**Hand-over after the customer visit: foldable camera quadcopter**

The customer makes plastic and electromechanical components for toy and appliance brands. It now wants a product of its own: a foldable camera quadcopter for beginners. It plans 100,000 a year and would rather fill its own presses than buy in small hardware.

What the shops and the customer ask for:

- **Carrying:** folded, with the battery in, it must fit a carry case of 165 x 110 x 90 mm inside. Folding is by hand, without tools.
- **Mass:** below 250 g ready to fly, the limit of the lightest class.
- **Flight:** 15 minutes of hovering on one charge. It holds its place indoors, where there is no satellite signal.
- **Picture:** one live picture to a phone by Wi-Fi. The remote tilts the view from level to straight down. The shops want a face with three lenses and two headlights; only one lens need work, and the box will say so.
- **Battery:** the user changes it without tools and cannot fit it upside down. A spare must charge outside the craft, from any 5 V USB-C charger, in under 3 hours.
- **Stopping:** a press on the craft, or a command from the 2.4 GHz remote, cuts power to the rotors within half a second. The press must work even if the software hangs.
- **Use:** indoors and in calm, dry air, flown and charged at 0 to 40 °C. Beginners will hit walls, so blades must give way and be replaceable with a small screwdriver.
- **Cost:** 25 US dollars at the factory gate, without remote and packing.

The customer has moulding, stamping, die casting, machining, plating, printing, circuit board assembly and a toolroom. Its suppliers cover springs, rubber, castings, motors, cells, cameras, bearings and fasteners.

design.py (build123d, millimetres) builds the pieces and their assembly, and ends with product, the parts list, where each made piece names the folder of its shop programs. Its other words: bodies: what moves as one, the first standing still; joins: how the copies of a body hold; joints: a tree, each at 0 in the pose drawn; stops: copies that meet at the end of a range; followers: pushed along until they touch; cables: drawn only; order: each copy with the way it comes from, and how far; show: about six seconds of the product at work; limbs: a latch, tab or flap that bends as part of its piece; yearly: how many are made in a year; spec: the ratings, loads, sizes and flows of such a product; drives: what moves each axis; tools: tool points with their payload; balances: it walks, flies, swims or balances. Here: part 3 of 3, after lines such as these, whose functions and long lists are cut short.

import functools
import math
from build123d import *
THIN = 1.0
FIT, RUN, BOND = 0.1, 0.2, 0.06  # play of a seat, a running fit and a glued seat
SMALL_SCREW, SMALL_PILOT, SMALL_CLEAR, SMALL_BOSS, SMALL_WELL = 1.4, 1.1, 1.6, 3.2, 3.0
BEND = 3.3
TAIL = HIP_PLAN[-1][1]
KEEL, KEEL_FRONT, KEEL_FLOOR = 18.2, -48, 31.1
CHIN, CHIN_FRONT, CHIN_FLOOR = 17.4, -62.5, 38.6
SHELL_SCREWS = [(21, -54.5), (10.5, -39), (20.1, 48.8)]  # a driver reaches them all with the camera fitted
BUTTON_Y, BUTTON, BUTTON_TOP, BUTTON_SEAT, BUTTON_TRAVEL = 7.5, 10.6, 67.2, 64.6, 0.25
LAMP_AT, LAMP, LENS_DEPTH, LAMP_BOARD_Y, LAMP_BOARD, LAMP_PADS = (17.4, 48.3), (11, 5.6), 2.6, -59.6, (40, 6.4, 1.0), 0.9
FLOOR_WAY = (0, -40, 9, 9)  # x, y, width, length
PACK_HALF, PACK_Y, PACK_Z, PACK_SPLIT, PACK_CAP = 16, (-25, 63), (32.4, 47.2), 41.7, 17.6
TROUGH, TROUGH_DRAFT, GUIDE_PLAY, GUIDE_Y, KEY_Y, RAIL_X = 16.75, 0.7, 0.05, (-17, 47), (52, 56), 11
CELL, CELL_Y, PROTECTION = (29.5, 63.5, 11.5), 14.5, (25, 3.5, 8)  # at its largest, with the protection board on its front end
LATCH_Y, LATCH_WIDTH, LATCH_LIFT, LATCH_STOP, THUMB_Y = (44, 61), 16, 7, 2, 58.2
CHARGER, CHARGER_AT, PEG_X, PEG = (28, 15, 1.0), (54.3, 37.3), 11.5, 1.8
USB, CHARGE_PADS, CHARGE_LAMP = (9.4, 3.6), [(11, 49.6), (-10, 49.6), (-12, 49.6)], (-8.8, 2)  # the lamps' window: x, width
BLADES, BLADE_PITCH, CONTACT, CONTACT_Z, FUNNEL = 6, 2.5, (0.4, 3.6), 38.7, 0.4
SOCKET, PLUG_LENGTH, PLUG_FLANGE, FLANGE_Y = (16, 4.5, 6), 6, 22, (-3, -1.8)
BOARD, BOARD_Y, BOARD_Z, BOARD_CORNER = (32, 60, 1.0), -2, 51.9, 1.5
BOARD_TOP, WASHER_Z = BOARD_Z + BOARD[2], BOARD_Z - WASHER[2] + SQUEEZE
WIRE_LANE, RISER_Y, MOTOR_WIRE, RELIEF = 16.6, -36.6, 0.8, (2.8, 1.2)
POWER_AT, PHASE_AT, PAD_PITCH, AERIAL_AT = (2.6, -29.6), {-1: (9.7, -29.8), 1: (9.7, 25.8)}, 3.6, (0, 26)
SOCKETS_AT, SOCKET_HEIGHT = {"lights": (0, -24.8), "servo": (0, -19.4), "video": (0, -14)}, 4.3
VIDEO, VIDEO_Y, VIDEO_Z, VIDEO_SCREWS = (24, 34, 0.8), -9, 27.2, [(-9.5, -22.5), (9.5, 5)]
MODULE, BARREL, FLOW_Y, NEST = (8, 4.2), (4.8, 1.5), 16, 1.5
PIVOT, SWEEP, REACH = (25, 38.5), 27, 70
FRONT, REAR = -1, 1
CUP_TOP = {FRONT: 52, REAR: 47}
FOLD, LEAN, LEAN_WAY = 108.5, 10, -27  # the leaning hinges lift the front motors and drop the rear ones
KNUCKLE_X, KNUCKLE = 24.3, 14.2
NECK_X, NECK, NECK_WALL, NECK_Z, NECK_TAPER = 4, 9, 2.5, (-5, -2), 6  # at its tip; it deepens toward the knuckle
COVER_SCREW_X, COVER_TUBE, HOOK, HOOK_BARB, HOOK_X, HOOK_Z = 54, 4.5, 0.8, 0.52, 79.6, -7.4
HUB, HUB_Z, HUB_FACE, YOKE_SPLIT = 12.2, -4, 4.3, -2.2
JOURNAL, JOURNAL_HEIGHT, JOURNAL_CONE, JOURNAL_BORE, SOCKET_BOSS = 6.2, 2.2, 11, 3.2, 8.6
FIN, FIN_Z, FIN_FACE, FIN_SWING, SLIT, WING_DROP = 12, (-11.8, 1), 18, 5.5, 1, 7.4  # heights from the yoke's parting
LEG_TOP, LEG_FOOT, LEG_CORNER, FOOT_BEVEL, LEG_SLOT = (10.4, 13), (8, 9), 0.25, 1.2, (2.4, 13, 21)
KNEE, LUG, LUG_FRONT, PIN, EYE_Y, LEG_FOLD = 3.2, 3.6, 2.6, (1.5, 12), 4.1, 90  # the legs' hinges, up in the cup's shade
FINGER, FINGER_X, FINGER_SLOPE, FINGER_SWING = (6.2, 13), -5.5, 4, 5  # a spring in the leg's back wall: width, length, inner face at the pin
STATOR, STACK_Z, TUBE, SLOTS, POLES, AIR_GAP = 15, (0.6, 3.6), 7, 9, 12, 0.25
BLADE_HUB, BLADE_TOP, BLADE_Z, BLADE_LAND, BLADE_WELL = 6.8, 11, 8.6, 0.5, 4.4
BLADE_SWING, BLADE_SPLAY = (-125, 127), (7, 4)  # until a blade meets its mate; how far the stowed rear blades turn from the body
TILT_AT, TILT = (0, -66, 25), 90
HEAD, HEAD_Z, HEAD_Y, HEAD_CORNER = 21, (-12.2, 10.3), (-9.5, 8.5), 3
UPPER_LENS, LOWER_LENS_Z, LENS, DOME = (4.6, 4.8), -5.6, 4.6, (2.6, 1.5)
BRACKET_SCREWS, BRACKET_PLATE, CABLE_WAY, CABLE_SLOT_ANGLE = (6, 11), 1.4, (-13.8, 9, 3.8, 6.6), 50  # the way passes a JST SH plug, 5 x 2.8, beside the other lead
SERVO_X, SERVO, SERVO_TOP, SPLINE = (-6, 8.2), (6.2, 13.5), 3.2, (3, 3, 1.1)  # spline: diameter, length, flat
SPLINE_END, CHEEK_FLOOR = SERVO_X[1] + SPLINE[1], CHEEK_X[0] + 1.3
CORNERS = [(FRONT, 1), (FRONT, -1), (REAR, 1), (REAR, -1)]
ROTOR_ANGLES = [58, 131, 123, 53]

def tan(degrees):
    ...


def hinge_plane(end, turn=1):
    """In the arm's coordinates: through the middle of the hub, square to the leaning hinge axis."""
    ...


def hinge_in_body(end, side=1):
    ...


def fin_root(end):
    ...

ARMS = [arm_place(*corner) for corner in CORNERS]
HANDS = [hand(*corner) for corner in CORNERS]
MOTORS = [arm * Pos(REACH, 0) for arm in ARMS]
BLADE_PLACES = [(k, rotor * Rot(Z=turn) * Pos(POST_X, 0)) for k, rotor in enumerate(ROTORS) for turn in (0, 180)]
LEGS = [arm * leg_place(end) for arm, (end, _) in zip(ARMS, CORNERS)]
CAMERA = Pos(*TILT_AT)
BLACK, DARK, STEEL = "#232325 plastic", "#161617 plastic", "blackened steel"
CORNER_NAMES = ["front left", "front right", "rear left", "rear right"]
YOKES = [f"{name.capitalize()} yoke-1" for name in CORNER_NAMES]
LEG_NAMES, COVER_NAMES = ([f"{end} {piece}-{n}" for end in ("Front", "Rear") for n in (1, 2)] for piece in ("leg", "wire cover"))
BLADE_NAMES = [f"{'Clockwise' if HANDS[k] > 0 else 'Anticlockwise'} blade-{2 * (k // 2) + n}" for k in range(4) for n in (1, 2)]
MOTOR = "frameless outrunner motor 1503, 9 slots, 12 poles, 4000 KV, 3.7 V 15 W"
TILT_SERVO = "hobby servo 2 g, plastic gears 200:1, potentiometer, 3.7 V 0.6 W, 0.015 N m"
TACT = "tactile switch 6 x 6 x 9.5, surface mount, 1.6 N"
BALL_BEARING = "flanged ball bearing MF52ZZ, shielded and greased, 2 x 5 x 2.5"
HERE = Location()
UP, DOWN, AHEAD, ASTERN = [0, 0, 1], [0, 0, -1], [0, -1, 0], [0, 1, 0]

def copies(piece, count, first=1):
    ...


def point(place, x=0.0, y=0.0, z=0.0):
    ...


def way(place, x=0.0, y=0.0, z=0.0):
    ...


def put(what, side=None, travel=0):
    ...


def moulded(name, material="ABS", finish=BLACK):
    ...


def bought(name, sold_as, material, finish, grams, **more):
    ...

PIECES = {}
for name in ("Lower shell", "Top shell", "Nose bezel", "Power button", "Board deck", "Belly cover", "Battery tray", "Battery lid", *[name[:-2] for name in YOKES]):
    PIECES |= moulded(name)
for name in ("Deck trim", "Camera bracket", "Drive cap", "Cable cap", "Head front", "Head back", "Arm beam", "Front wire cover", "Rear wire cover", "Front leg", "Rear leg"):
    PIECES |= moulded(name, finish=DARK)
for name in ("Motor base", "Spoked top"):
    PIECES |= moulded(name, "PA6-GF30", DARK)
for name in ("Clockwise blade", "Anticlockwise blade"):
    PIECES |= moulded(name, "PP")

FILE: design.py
for name in ("Main board", "Light board", "Charge board"):
    PIECES |= moulded(name, "FR4", "green")
PIECES |= moulded("Headlight lens", "PC", "clear") | moulded("Dummy lens", "acrylic", "#0c1420 plastic")
PIECES |= moulded("Motor ring", "mild steel S235", "nickel") | moulded("Motor shaft", "stainless steel 420", "stainless steel")
PIECES |= bought("Stator stack", MOTOR, "silicon steel", "steel", 1.6) | bought("Stator winding", MOTOR, "copper", "copper", 1.1) | bought("Rotor magnets", MOTOR, "neodymium", "nickel", 1.7)
PIECES |= bought("Bearing outer ring", BALL_BEARING, "bearing steel", "steel", 0.14) | bought("Bearing inner ring", BALL_BEARING, "bearing steel", "steel", 0.07)
PIECES |= bought("Servo case", TILT_SERVO, "PA6", "blue plastic", 1.8)
PIECES |= bought("Servo output", TILT_SERVO, "acetal", "white plastic", 0.1, threads=[{"male": False, "d": 1.2, "pitch": 0.25, "from": [SPLINE_END, 0, 0], "to": [SPLINE_END - 4, 0, 0]}])
PIECES |= bought("Servo screw", "pan head screw M1.2 x 4", "steel", STEEL, 0.04, threads=[{"male": True, "d": 1.2, "pitch": 0.25, "from": [0, 0, 0], "to": [0, 0, -4]}])
for name in ("Blade screw", "Board screw"):
    PIECES |= bought(name, "washer head tapping screw 1.4 x 4", "steel", "nickel", 0.12, threads=[{"male": True, "d": SMALL_SCREW, "pitch": -0.63, "from": [0, 0, 0], "to": [0, 0, -4]}])
PIECES |= bought("Switch body", TACT, "PA6", "black plastic", 0.25) | bought("Switch stem", TACT, "acetal", "grey plastic", 0.1)
PIECES |= bought("Camera module", "camera module 8 x 8, 720p, USB, with lens, round lead and JST SH plug SHR-04V-S, 3.3 V 0.2 W", "plastic and glass", "#0c1420 plastic", 0.5)
PIECES |= bought("Flow camera", "camera module 8 x 8, VGA, with lens and a 30 mm ribbon, 2.8 V 0.1 W", "plastic and glass", "#0c1420 plastic", 0.5)
PIECES |= bought("Video board", "Wi-Fi video module for two cameras, 3.7 V 1.2 W", "FR4", "green", 3.5)
PIECES |= bought("Cell", "lithium polymer pouch cell 112960, 3.7 V, 2200 mAh, 10 C, with protection board and thermistor 10k B3435", "foil pouch, lithium polymer", "silver foil", 37)
PIECES |= bought("Battery socket", "blade battery socket, 6 ways at 2.5 mm, 7 A a way", "PA6, plated bronze", "black plastic", 0.7)
PIECES |= bought("Battery plug", "blade battery plug with flange, 6 ways at 2.5 mm, 7 A a way", "PA6, plated brass", "black plastic", 1.2)
PIECES |= bought("Soft washer", "silicone washer 3 x 5 x 0.6", "silicone", "grey rubber", 0.01)
PIECES |= bought("Button pad", "self-adhesive foam disc 3 x 1.5", "foam", "grey foam", 0.01)
PIECES |= bought("Wire strain relief", "hot-melt adhesive, a bead that clamps three wires", "polyamide hot melt", "white plastic", 0.03)
PIECES |= bought("Shaft shim", "shim washer 2 x 3 x 0.3", "brass", "brass", 0.01)
PIECES |= bought("Leg pin", "centre-grooved pin ISO 8742 1.5 x 12", "steel", STEEL, 0.16) | {"Shaft clip": {"bought": "DIN6799 1.5"}}

for size, names in (("1.7x6", ("Shell", "Yoke")), ("1.7x5", ("Cover", "Trim", "Belly", "Bracket")), ("1.4x5", ("Motor",)), ("1.4x4", ("Head", "Video"))):
    PIECES |= {f"{name} screw": {"bought": f"TAPPING {size}", "finish": STEEL} for name in names}

BODIES = {"frame": ["Lower shell-1"], "button": ["Power button-1", "Button pad-1", "Switch stem-1"],
          "battery": ["Battery tray-1", "Battery lid-1", "Cell-1", "Battery socket-1", "Charge board-1"],
          "camera": ["Head front-1", "Head back-1", "Camera module-1", "Servo case-1", *copies("Dummy lens", 2), *copies("Head screw", 2)]}
JOINS = [*[[lens, "Nose bezel-1", "glue"] for lens in copies("Headlight lens", 2)], *[[lens, "Head front-1", "glue"] for lens in copies("Dummy lens", 2)],
         ["Camera module-1", "Head front-1", "glue"], ["Flow camera-1", "Belly cover-1", "glue"], ["Switch body-1", "Main board-1", "solder"],
         ["Drive cap-1", "Camera bracket-1", "glue"], ["Cable cap-1", "Camera bracket-1", "glue"],
         *[[relief, "Main board-1", "glue"] for relief in copies("Wire strain relief", 4)],
         ["Button pad-1", "Switch stem-1", "glue"], ["Cell-1", "Battery tray-1", "glue"],  # both by double-sided tape
         ["Battery lid-1", "Battery tray-1", "weld"]]  # ultrasonic, on the lid's energy director
JOINTS = [{"name": "camera tilt", "type": "hinge", "on": "frame", "moves": "camera", "at": list(TILT_AT), "axis": [1, 0, 0], "range": [0, TILT]},
          {"name": "button", "type": "slide", "on": "frame", "moves": "button", "at": [0, BUTTON_Y, BUTTON_SEAT], "axis": DOWN, "range": [0, BUTTON_TRAVEL],
           "holds_by": ["Switch stem-1", "Switch body-1"]},  # the switch's own travel; the foam pad gives about 0.6 before it clicks
          {"name": "battery", "type": "slide", "on": "frame", "moves": "battery", "at": [0, CELL_Y, CONTACT_Z], "axis": [0, 1, 0], "range": [0, TAIL - PACK_Y[0]],
           "comes_out": True, "after": {"battery latch": LATCH_LIFT}, "holds_by": ["Battery tray-1", "Lower shell-1"]}]
STOPS = [{"joint": "button", "at": 0, "between": ["Power button-1", "Top shell-1"]}, {"joint": "button", "at": BUTTON_TRAVEL, "between": ["Switch stem-1", "Switch body-1"]},
         {"joint": "battery", "at": 0, "between": ["Battery tray-1", "Lower shell-1"]}]
LIMBS = [{"name": "battery latch", "of": "Battery tray-1", "at": [0, LATCH_Y[0], PACK_Z[0] + THIN / 2], "axis": [1, 0, 0], "range": [0, LATCH_LIFT],
          "box": [[-LATCH_WIDTH / 2 - FIT, LATCH_Y[0], KEEL_FLOOR - 1], [LATCH_WIDTH / 2 + FIT, LATCH_Y[1] + FIT, CHARGER_AT[1] - LATCH_STOP + FIT]]}]
DRIVES = [{"joint": "camera tilt", "by": ["Servo case-1", "Servo output-1"], "rated": 0.015, "peak": 0.03, "speed": 45}]
FOLLOWERS, ARM_GROUPS, PARKED, BLADES_IN, LEGS_IN = [], [], {}, {}, {}
FRONT_IN, REAR_IN = ({f"{corner} fold": FOLD for corner in pair} for pair in (CORNER_NAMES[:2], CORNER_NAMES[2:]))

for k, (corner, (end, side)) in enumerate(zip(CORNER_NAMES, CORNERS)):
    n, arm, hinge, turn = k + 1, ARMS[k], hinge_in_body(end, side).location, HANDS[k]
    beam, cover, pin, leg_copy, blades = f"Arm beam-{n}", COVER_NAMES[k], f"Leg pin-{n}", LEG_NAMES[k], BLADE_NAMES[2 * k:2 * n]
    base, stack, winding, magnets = f"Motor base-{n}", f"Stator stack-{n}", f"Stator winding-{n}", f"Rotor magnets-{n}"
    ring, top, shaft, clip = f"Motor ring-{n}", f"Spoked top-{n}", f"Motor shaft-{n}", f"Shaft clip-{n}"
    outers, inners = copies("Bearing outer ring", 2, 2 * k + 1), copies("Bearing inner ring", 2, 2 * k + 1)
    motor_screws, blade_screws = copies("Motor screw", 4, 4 * k + 1), copies("Blade screw", 2, 2 * k + 1)

    BODIES[f"{corner} arm"] = [YOKES[k], beam, cover, pin, f"Yoke screw-{n}", f"Cover screw-{n}", base, stack, winding, *outers, *motor_screws]
    BODIES[f"{corner} leg"] = [leg_copy]
    BODIES[f"{corner} rotor"] = [top, ring, magnets, shaft, f"Shaft shim-{n}", clip, *inners, *blade_screws]
    JOINS += [[cover, beam, "snap"], [pin, cover, "press"], [stack, base, "glue"], *[[outer, base, "press"] for outer in outers],
              [magnets, ring, "glue"], [top, ring, "glue"], [top, shaft, "overmould"], [clip, shaft, "snap"],
              *[[inner, shaft, "press"] for inner in inners]]  # a push fit, held endwise by the spoked top, the shim and the clip

    # to fold: the blade posts stand across the arm, and both blades lie back along it
    across = (turn * (ROTOR_ANGLES[k] - arm.orientation.Z - 90)) % 360
    splay = [turn * angle * (end == REAR) for angle in BLADE_SPLAY[::turn]]
    for letter, blade_copy, (_, place), swing in zip("AB", blades, BLADE_PLACES[2 * k:2 * n], (90 + splay[0], splay[1] - 90)):
        BODIES[f"{corner} blade {letter}"] = [blade_copy]
        JOINTS.append({"name": f"{corner} blade {letter}", "type": "hinge", "on": f"{corner} rotor", "moves": f"{corner} blade {letter}",
                       "at": point(place, z=BLADE_Z), "axis": UP, "range": sorted(turn * angle for angle in BLADE_SWING), "holds_by": "load"})
        BLADES_IN[f"{corner} blade {letter}"] = swing
    PARKED[f"{corner} rotor"], LEGS_IN[f"{corner} leg"] = round(across), LEG_FOLD

    JOINTS += [{"name": f"{corner} fold", "type": "hinge", "on": "frame", "moves": f"{corner} arm", "at": point(hinge), "axis": way(hinge, z=turn),
                "range": [0, FOLD], "lifted": True, "holds_by": [YOKES[k], "Lower shell-1"]},
               {"name": f"{corner} rotor", "type": "hinge", "on": f"{corner} arm", "moves": f"{corner} rotor", "at": point(MOTORS[k]), "axis": [0, 0, -turn]},
               {"name": f"{corner} leg", "type": "hinge", "on": f"{corner} arm", "moves": f"{corner} leg", "at": point(LEGS[k]), "axis": way(LEGS[k], y=-1),
                "range": [0, LEG_FOLD], "lifted": True, "holds_by": [leg_copy, cover]}]
    STOPS += [{"joint": f"{corner} fold", "at": at, "between": [YOKES[k], "Lower shell-1"]} for at in (0, FOLD)]
    STOPS += [{"joint": f"{corner} leg", "at": at, "between": [leg_copy, cover]} for at in (0, LEG_FOLD)]
    DRIVES.append({"joint": f"{corner} rotor", "by": [stack, magnets], "rated": 0.005, "peak": 0.009, "speed": 72000})

    # the detent fin gives inward as the tooth or the pip rides over it
    (x0, x1), y = sorted((side * (TROUGH - 0.5), side * (FIN_FACE + 0.5))), end * PIVOT[1]
    LIMBS.append({"name": f"{corner} detent", "of": "Lower shell-1", "at": [side * (TROUGH + FIN_FACE) / 2, y, fin_root(end) + FIT / 2], "axis": [0, -side, 0], "range": [0, FIN_SWING],
                  "box": [[x0, y - FIN / 2 - SLIT / 2, fin_root(end) + FIT / 2], [x1, y + FIN / 2 + SLIT / 2, CUP_TOP[FRONT]]]})
    FOLLOWERS.append({"joint": f"{corner} detent", "between": [f"{corner} detent", YOKES[k]], "toward": -1})

    # the leg's finger gives outward as it rides over the lug's teeth
    half, root = FINGER[0] / 2 + SLIT / 2, FIT / 2 - FINGER[1]
    LIMBS.append({"name": f"{corner} finger", "of": leg_copy, "at": point(LEGS[k], FINGER_X, 0, root), "axis": way(LEGS[k], y=-1), "range": [0, FINGER_SWING],
                  "box": [[-LEG_TOP[0], -half, root], [FINGER_X + 1.5, half, KNEE]]})
    FOLLOWERS.append({"joint": f"{corner} finger", "between": [f"{corner} finger", cover], "toward": -1})

    ARM_GROUPS += [
        {"group": f"{corner} hub", "steps": [put(shaft), put(top, UP, 4)]},  # the top is moulded round the shaft, not pushed on
        # each bell is then balanced with a dab of resin inside its ring, which is not drawn
        {"group": f"{corner} bell", "steps": [put(ring), put(f"@{corner} hub", DOWN, 12), put(magnets, DOWN, 16)]},
        {"group": f"{corner} motor", "steps": [put(base), put([outers[0], inners[0]], DOWN, 6), put([outers[1], inners[1]], UP, 6), put([stack, winding], UP, 10),
                                               put(f"@{corner} bell", UP, 14), put(f"Shaft shim-{n}", DOWN, 4), put(clip, way(arm, x=-1), 10)]},
        {"group": f"{corner} arm", "steps": [put(beam), put(f"@{corner} motor", UP, 12), put(cover, DOWN, 12), put(motor_screws, DOWN, 20), put(f"Cover screw-{n}", DOWN, 8),
                                             put(YOKES[k], way(arm, x=-1), 35), put(f"Yoke screw-{n}", DOWN, 8), put(leg_copy, DOWN, 12), put(pin, way(arm, y=1), 16)]}]

for joint in JOINTS:  # the rear arms fold first, with blades and legs stowed
    if joint["name"] in FRONT_IN | REAR_IN:
        joint["after"] = PARKED | BLADES_IN | LEGS_IN | (REAR_IN if joint["name"] in FRONT_IN else {})

ORDER = [
    *ARM_GROUPS,
    {"group": "head", "steps": [put("Head front-1"), put(copies("Dummy lens", 2), AHEAD, 5), put("Camera module-1", ASTERN, 14), put(["Servo case-1", "Servo output-1"], ASTERN, 10),
                                put("Head back-1", ASTERN, 10), put(copies("Head screw", 2), ASTERN, 14)]},
    # both leads go out through the right cheek's bore, plugs first, and are laid into the cable cap's slot
    {"group": "camera", "steps": [put("Camera bracket-1"), put("@head", DOWN, 25), put("Drive cap-1", [1, 0, 0], 12), put("Servo screw-1", [1, 0, 0], 12), put("Cable cap-1", [-1, 0, 0], 12)]},
    # cell, socket and charge board are soldered together on the bench, and then lowered in
    {"group": "battery", "steps": [put("Battery tray-1"), put(["Cell-1", "Battery socket-1", "Charge board-1"], UP, 12), put("Battery lid-1", UP, 10)]},
    {"group": "belly", "steps": [put("Belly cover-1"), put("Flow camera-1", UP, 10)]},
    {"group": "board", "steps": [put("Main board-1"), put(["Switch body-1", "Switch stem-1"], UP, 5), put("Button pad-1", UP, 4)]},
    {"group": "nose", "steps": [put("Nose bezel-1"), put(copies("Headlight lens", 2), AHEAD, 8)]},
    {"group": "top", "steps": [put("Top shell-1"), put("Deck trim-1", UP, 8), put(copies("Trim screw", 2), UP, 10)]},
    put("Lower shell-1"), put("Battery plug-1", UP, 20), put("Light board-1", UP, 10), put("Video board-1", DOWN, 8), put(copies("Video screw", 2), DOWN, 8),
    # the camera goes on while the body is open, its plugs passed up through the chin
    put("@camera", DOWN, 12), put(copies("Bracket screw", 2), DOWN, 26),
    # the shell lies in a nest at its standing height, so that each arm rests in its socket and on its own leg
    put([f"@{corner} arm" for corner in CORNER_NAMES], UP, 25), put("Board deck-1", UP, 10), put(copies("Soft washer", 4), UP, 5),
    # motor and battery wires are soldered by their colours while the board is held above its posts; the three plugs go in once it is screwed down
    put("@board", UP, 8), put(copies("Soft washer", 4, 5), UP, 5), put(copies("Board screw", 4), UP, 8), {"put": copies("Wire strain relief", 4), "in_place": "poured"},
    put("Power button-1", UP, 8), put("@nose", UP, 16), put("@top", UP, 22), put(copies("Shell screw", 2 * len(SHELL_SCREWS)), DOWN, 24),
    # the flow camera's ribbon is plugged in with the cover held off, and folds as it closes
    put("@belly", DOWN, 10), put(copies("Belly screw", 4), DOWN, 8),
    put(BLADE_NAMES, UP, 8), put(copies("Blade screw", 8), UP, 8), put("@battery", ASTERN, 90)]


def loom(d, colours, across, *runs, fan=(1, 1), twist=None):
    """Wires that lie side by side along straight runs, each (body, place, corners), with round bends. They start abreast along across,
    fan out at their ends, and lie abreast along twist once they have left the first body."""
    bodies, spots = zip(*[(body, Vector(point(place, *corner))) for body, place, corners in runs for corner in corners])
    headings = lambda line: [(b - a).normalized() for a, b in zip(line, line[1:])]
    ways, sides = headings(spots), [Vector(across)]
    for n, (before, after) in enumerate(zip(ways, ways[1:]), 2):
        sides.append(Vector(twist) if twist and n == len(runs[0][2]) else sides[-1].rotate(Axis((0, 0, 0), before.cross(after)), before.get_angle(after)))
    mitres = [(a + b) / (1 + a.dot(b)) for a, b in zip(sides[:1] + sides, sides + sides[-1:])]
    spreads = [fan[0], *[1] * (len(spots) - 2), fan[1]] if len(spots) < 5 else [fan[0], *[1] * (len(spots) - 3), fan[1], fan[1]]
    wires = []
    for k, colour in enumerate(colours):
        line = [spot + mitre * (spread * (d + FIT) * (k - (len(colours) - 1) / 2)) for spot, mitre, spread in zip(spots, mitres, spreads)]
        ways = headings(line)
        through = [(bodies[0], line[0], ways[0])]
        for body, at, before, after in zip(bodies[1:], line[1:], ways, ways[1:]):
            lead = max(BEND * d * tan(before.get_angle(after) / 2), d)
            through += [(body, at - before * lead, before), (body, at + after * lead, after)]
        through.append((bodies[-1], line[-1], ways[-1]))
        wires.append({"d": d, "finish": f"{colour} rubber", "through": [[body, [round(v, 2) for v in at], [round(v, 3) for v in heading]] for body, at, heading in through]})
    return wires


def motor_wires(k):
    """Along the beam, round its two bosses, up the journal, and in through the socket's slot."""
    (end, side), arm, turn = CORNERS[k], ARMS[k], HANDS[k]
    x, y, _ = hinge_plane(end, turn).offset(HUB_FACE + JOURNAL_HEIGHT).origin
    high, low, aside = STACK_Z[0] - 3, NECK_Z[0] + 0.8, -3.4 * turn
    along = [(REACH - TUBE / 2 - 1.8, 0, high), (REACH - 9, 0, high), (COVER_SCREW_X + 2.4, aside, high - 1), (KNUCKLE_X - 1.5, aside, low), (KNUCKLE_X - 5.3, 0, low), (NECK_X + 4, y, low), (x, y, low)]
    (top_x, top_y, _), (pad_x, pad_y), z = point(arm, x, y), PHASE_AT[end], BOARD_TOP + (4.2 if end == FRONT else 3.2)
    inside = [(top_x, top_y, z), (side * WIRE_LANE, top_y, z), (side * (WIRE_LANE - 2.6), pad_y + 5.6 * end, z), (side * pad_x, pad_y, z), (side * pad_x, pad_y, BOARD_TOP)]
    return loom(MOTOR_WIRE, ("red", "black", "white"), way(arm, y=1), (f"{CORNER_NAMES[k]} arm", arm, along), ("frame", HERE, inside), fan=(1, PAD_PITCH / (MOTOR_WIRE + FIT)), twist=(0, side, 0))


def into_socket(name):
    x, y = SOCKETS_AT[name]
    z = BOARD_TOP + SOCKET_HEIGHT
    return [(x, y, z + 2.3 + 0.9 * list(SOCKETS_AT).index(name)), (x, y, z)]


def through_trunnion(x, out):
    """In the camera's coordinates: along the axis to x, out of the slot, and up into the chin."""
    slot = Vector(0, out, 0).rotate(Axis.X, CABLE_SLOT_ANGLE)
    return [(x, slot.Y, slot.Z), (x, CABLE_WAY[1], CABLE_WAY[1] * tan(CABLE_SLOT_ANGLE))]


SLOT_SIDE = way(Rot(X=CABLE_SLOT_ANGLE), z=1)
CHIN_WAY_Y, VIDEO_FRONT, VIDEO_TOP = TILT_AT[1] + CABLE_WAY[1], VIDEO_Y - VIDEO[1] / 2, VIDEO_Z + VIDEO[2]
SERVO_WAY, PICTURE_WAY = through_trunnion(CABLE_WAY[0] + 0.8, 0.9), through_trunnion(CABLE_WAY[0] - 0.7, -0.5)
CELL_ENDS, CELL_CORNER = (CELL_Y - CELL[1] / 2, CELL_Y + CELL[1] / 2), (CELL[0] / 2 - 1.2, PACK_Z[1] - THIN - 0.6)

CABLES = [wire for k in range(4) for wire in motor_wires(k)]
CABLES += loom(1.8, ("black", "red"), (1, 0, 0), ("frame", HERE, [(0, POWER_AT[1], CONTACT_Z + SOCKET[2] / 2), (0, POWER_AT[1], BOARD_Z)]), fan=(2 * POWER_AT[0] / 1.9,) * 2)
CABLES += loom(1.8, ("black", "red"), (1, 0, 0), ("battery", HERE, [(0, CELL_ENDS[0], CONTACT_Z), (0, PACK_Y[0] + SOCKET[1], CONTACT_Z)]), fan=(4, 4))
CABLES += loom(0.6, ("black", "red"), (1, 0, 0), ("frame", HERE, [(0, LAMP_BOARD_Y, LAMP_AT[1]), (0, -49, LAMP_AT[1]), (3.2, RISER_Y, into_socket("lights")[0][2]), *into_socket("lights")]), fan=(LAMP_PADS / 0.35, 1))
CABLES += loom(0.6, ("red", "black", "yellow", "green"), (1, 0, 0), ("frame", HERE, [(0, VIDEO_FRONT, VIDEO_TOP + 1.4), (0, RISER_Y, VIDEO_TOP + 1.4), (0, RISER_Y, into_socket("video")[0][2]), *into_socket("video")]))
CABLES += loom(0.5, ("brown", "red", "orange"), SLOT_SIDE, ("camera", CAMERA, [(SERVO_X[0], *SERVO_WAY[0][1:])]), ("frame", CAMERA, SERVO_WAY),
               ("frame", HERE, [(SERVO_WAY[0][0], CHIN_WAY_Y, CHIN_FLOOR + 5.6), (SERVO_WAY[0][0], -49, CHIN_FLOOR + 5.6), (-3.2, -43, CHIN_FLOOR + 5.6),
                                (-3.2, RISER_Y, CHIN_FLOOR + 5.6), (-3.2, RISER_Y, into_socket("servo")[0][2]), *into_socket("servo")]))
CABLES += loom(0.9, ("black",), SLOT_SIDE, ("camera", CAMERA, [(-MODULE[0] / 2, -5.5, LOWER_LENS_Z), (SERVO_X[0] - 2, -5.5, LOWER_LENS_Z), (SERVO_X[0] - 2, *PICTURE_WAY[0][1:])]), ("frame", CAMERA, PICTURE_WAY),
               ("frame", HERE, [(PICTURE_WAY[0][0], CHIN_WAY_Y, CHIN_FLOOR + 3.6), (-11, -49, CHIN_FLOOR + 3), (-2.8, FLOOR_WAY[1] - 1, CHIN_FLOOR + 3),
                                (-2.8, FLOOR_WAY[1] - 1, VIDEO_TOP + 0.4), (-3.5, VIDEO_FRONT, VIDEO_TOP + 0.6)]))
# the flow camera's ribbon doubles back over it, so that the belly cover can hang 25 mm off; a flat ribbon, drawn round
RIBBON = [(FLOW_Y + MODULE[0] / 2, VIDEO_TOP + 0.4), (FLOW_Y + 11.5, VIDEO_TOP + 0.4), (FLOW_Y + 11.5, KEEL_FLOOR - 0.45), (FLOW_Y - 4.4, KEEL_FLOOR - 0.45), (FLOW_Y - 6.4, VIDEO_TOP + 1), (VIDEO_FRONT + VIDEO[1], VIDEO_TOP + 1)]
CABLES += loom(0.3, ("amber",), (1, 0, 0), ("frame", HERE, [(0, y, z) for y, z in RIBBON]))
# the aerials of the radio and the video module are wires that end in the air
CABLES += loom(0.6, ("white",), (1, 0, 0), ("frame", HERE, [(*AERIAL_AT, BOARD_TOP), (*AERIAL_AT, BOARD_TOP + 4), (0, AERIAL_AT[1] + 28, BOARD_TOP + 4)]))
CABLES += loom(0.5, ("grey",), (1, 0, 0), ("frame", HERE, [(-9, -4, VIDEO_TOP), (-9, -4, VIDEO_TOP + 2), (-9, FLOW_Y, VIDEO_TOP + 2), (-5, FLOW_Y + 9, VIDEO_TOP + 2)]))
for (x, y), colour, inward in zip(CHARGE_PADS, ("red", "black", "white"), (0, 0.7, 0)):
    lane, z = math.copysign(CELL_CORNER[0] - inward, x), CELL_CORNER[1]
    CABLES += loom(0.6, (colour,), (1, 0, 0), ("battery", HERE, [(x, y, CHARGER_AT[1] + CHARGER[2]), (x, y, z), (lane, CELL_ENDS[1] - 3, z), (lane, CELL_ENDS[0] - 3, z),
                                                                  (lane - math.copysign(2, x), CELL_ENDS[0] - 3, z - 5), (lane - math.copysign(2, x), CELL_ENDS[0], z - 5)]))

product = {
    "name": "Folding camera quadcopter",
    "yearly": 100000,
    "pieces": PIECES,
    "bodies": BODIES,
    "joins": JOINS,
    "joints": JOINTS,
    "stops": STOPS,
    "limbs": LIMBS,
    "followers": FOLLOWERS,
    "drives": DRIVES,
    "tools": [{"on": "Camera module-1", "at": point(CAMERA, 0, HEAD_Y[0], LOWER_LENS_Z), "payload_kg": 0}],
    "balances": True,
    # Rails:  VBAT, 3.7 V from the cell and its protection board, 9 A hovering and 16 A at most, by the blade connector and two 20 AWG silicone leads to the main board
    #         VM, VBAT behind the drive switch, two P-channel transistors of 35 A: the four speed controllers and their bridges
    #         VSW, VBAT behind the power latch, 1.5 A: servo, headlights and video module
    #         3V0, 0.2 A from the regulator on VSW: processor, radio, inertial sensor and barometer
    #         VBUS, 5 V 1.2 A from the battery's USB-C socket: the step-down charger, with plus, minus and thermistor wires to the cell; it charges from 0 to 43 C, and from 41 C the thermistor lowers its current
    # Motors: a controller and a six-transistor bridge each on VM, cut off above 4 A, by three 26 AWG FEP wires through beam and journal; sensorless, with no brake
    # Servo:  VSW and a processor pulse, by three wires through the hollow trunnion
    # Lights: a switch on the main board, by two wires to the light board
    # Video:  VSW and a serial line, by four wires; the nose camera's round lead passes the trunnion, and the flow camera has a ribbon
    # Stop:   a press of the top button opens the drive switch by wire, whatever the processor does, and the controllers start again only from zero throttle;
    #         the remote's stop command, or a long press, drops the latch, and with it VSW and VM
    "cables": CABLES,
    "order": ORDER,
    "show": [{"move": {"button": BUTTON_TRAVEL}, "seconds": 0.2},
             {"move": {"button": 0}, "light": True, "seconds": 0.2},
             {"move": {**{rotor: 1080 for rotor in PARKED}, "camera tilt": TILT}, "seconds": 1.6, "steady": True},
             {"move": {**{rotor: 1800 + angle for rotor, angle in PARKED.items()}, "camera tilt": 0}, "seconds": 1.4, "steady": True},
             {"move": BLADES_IN | LEGS_IN, "seconds": 0.8},
             {"move": REAR_IN, "seconds": 1},
             {"move": FRONT_IN, "seconds": 1}],
    "spec": {"grams": 195, "volts": 3.7, "watts": 33, "run_hours": 0.195},
}
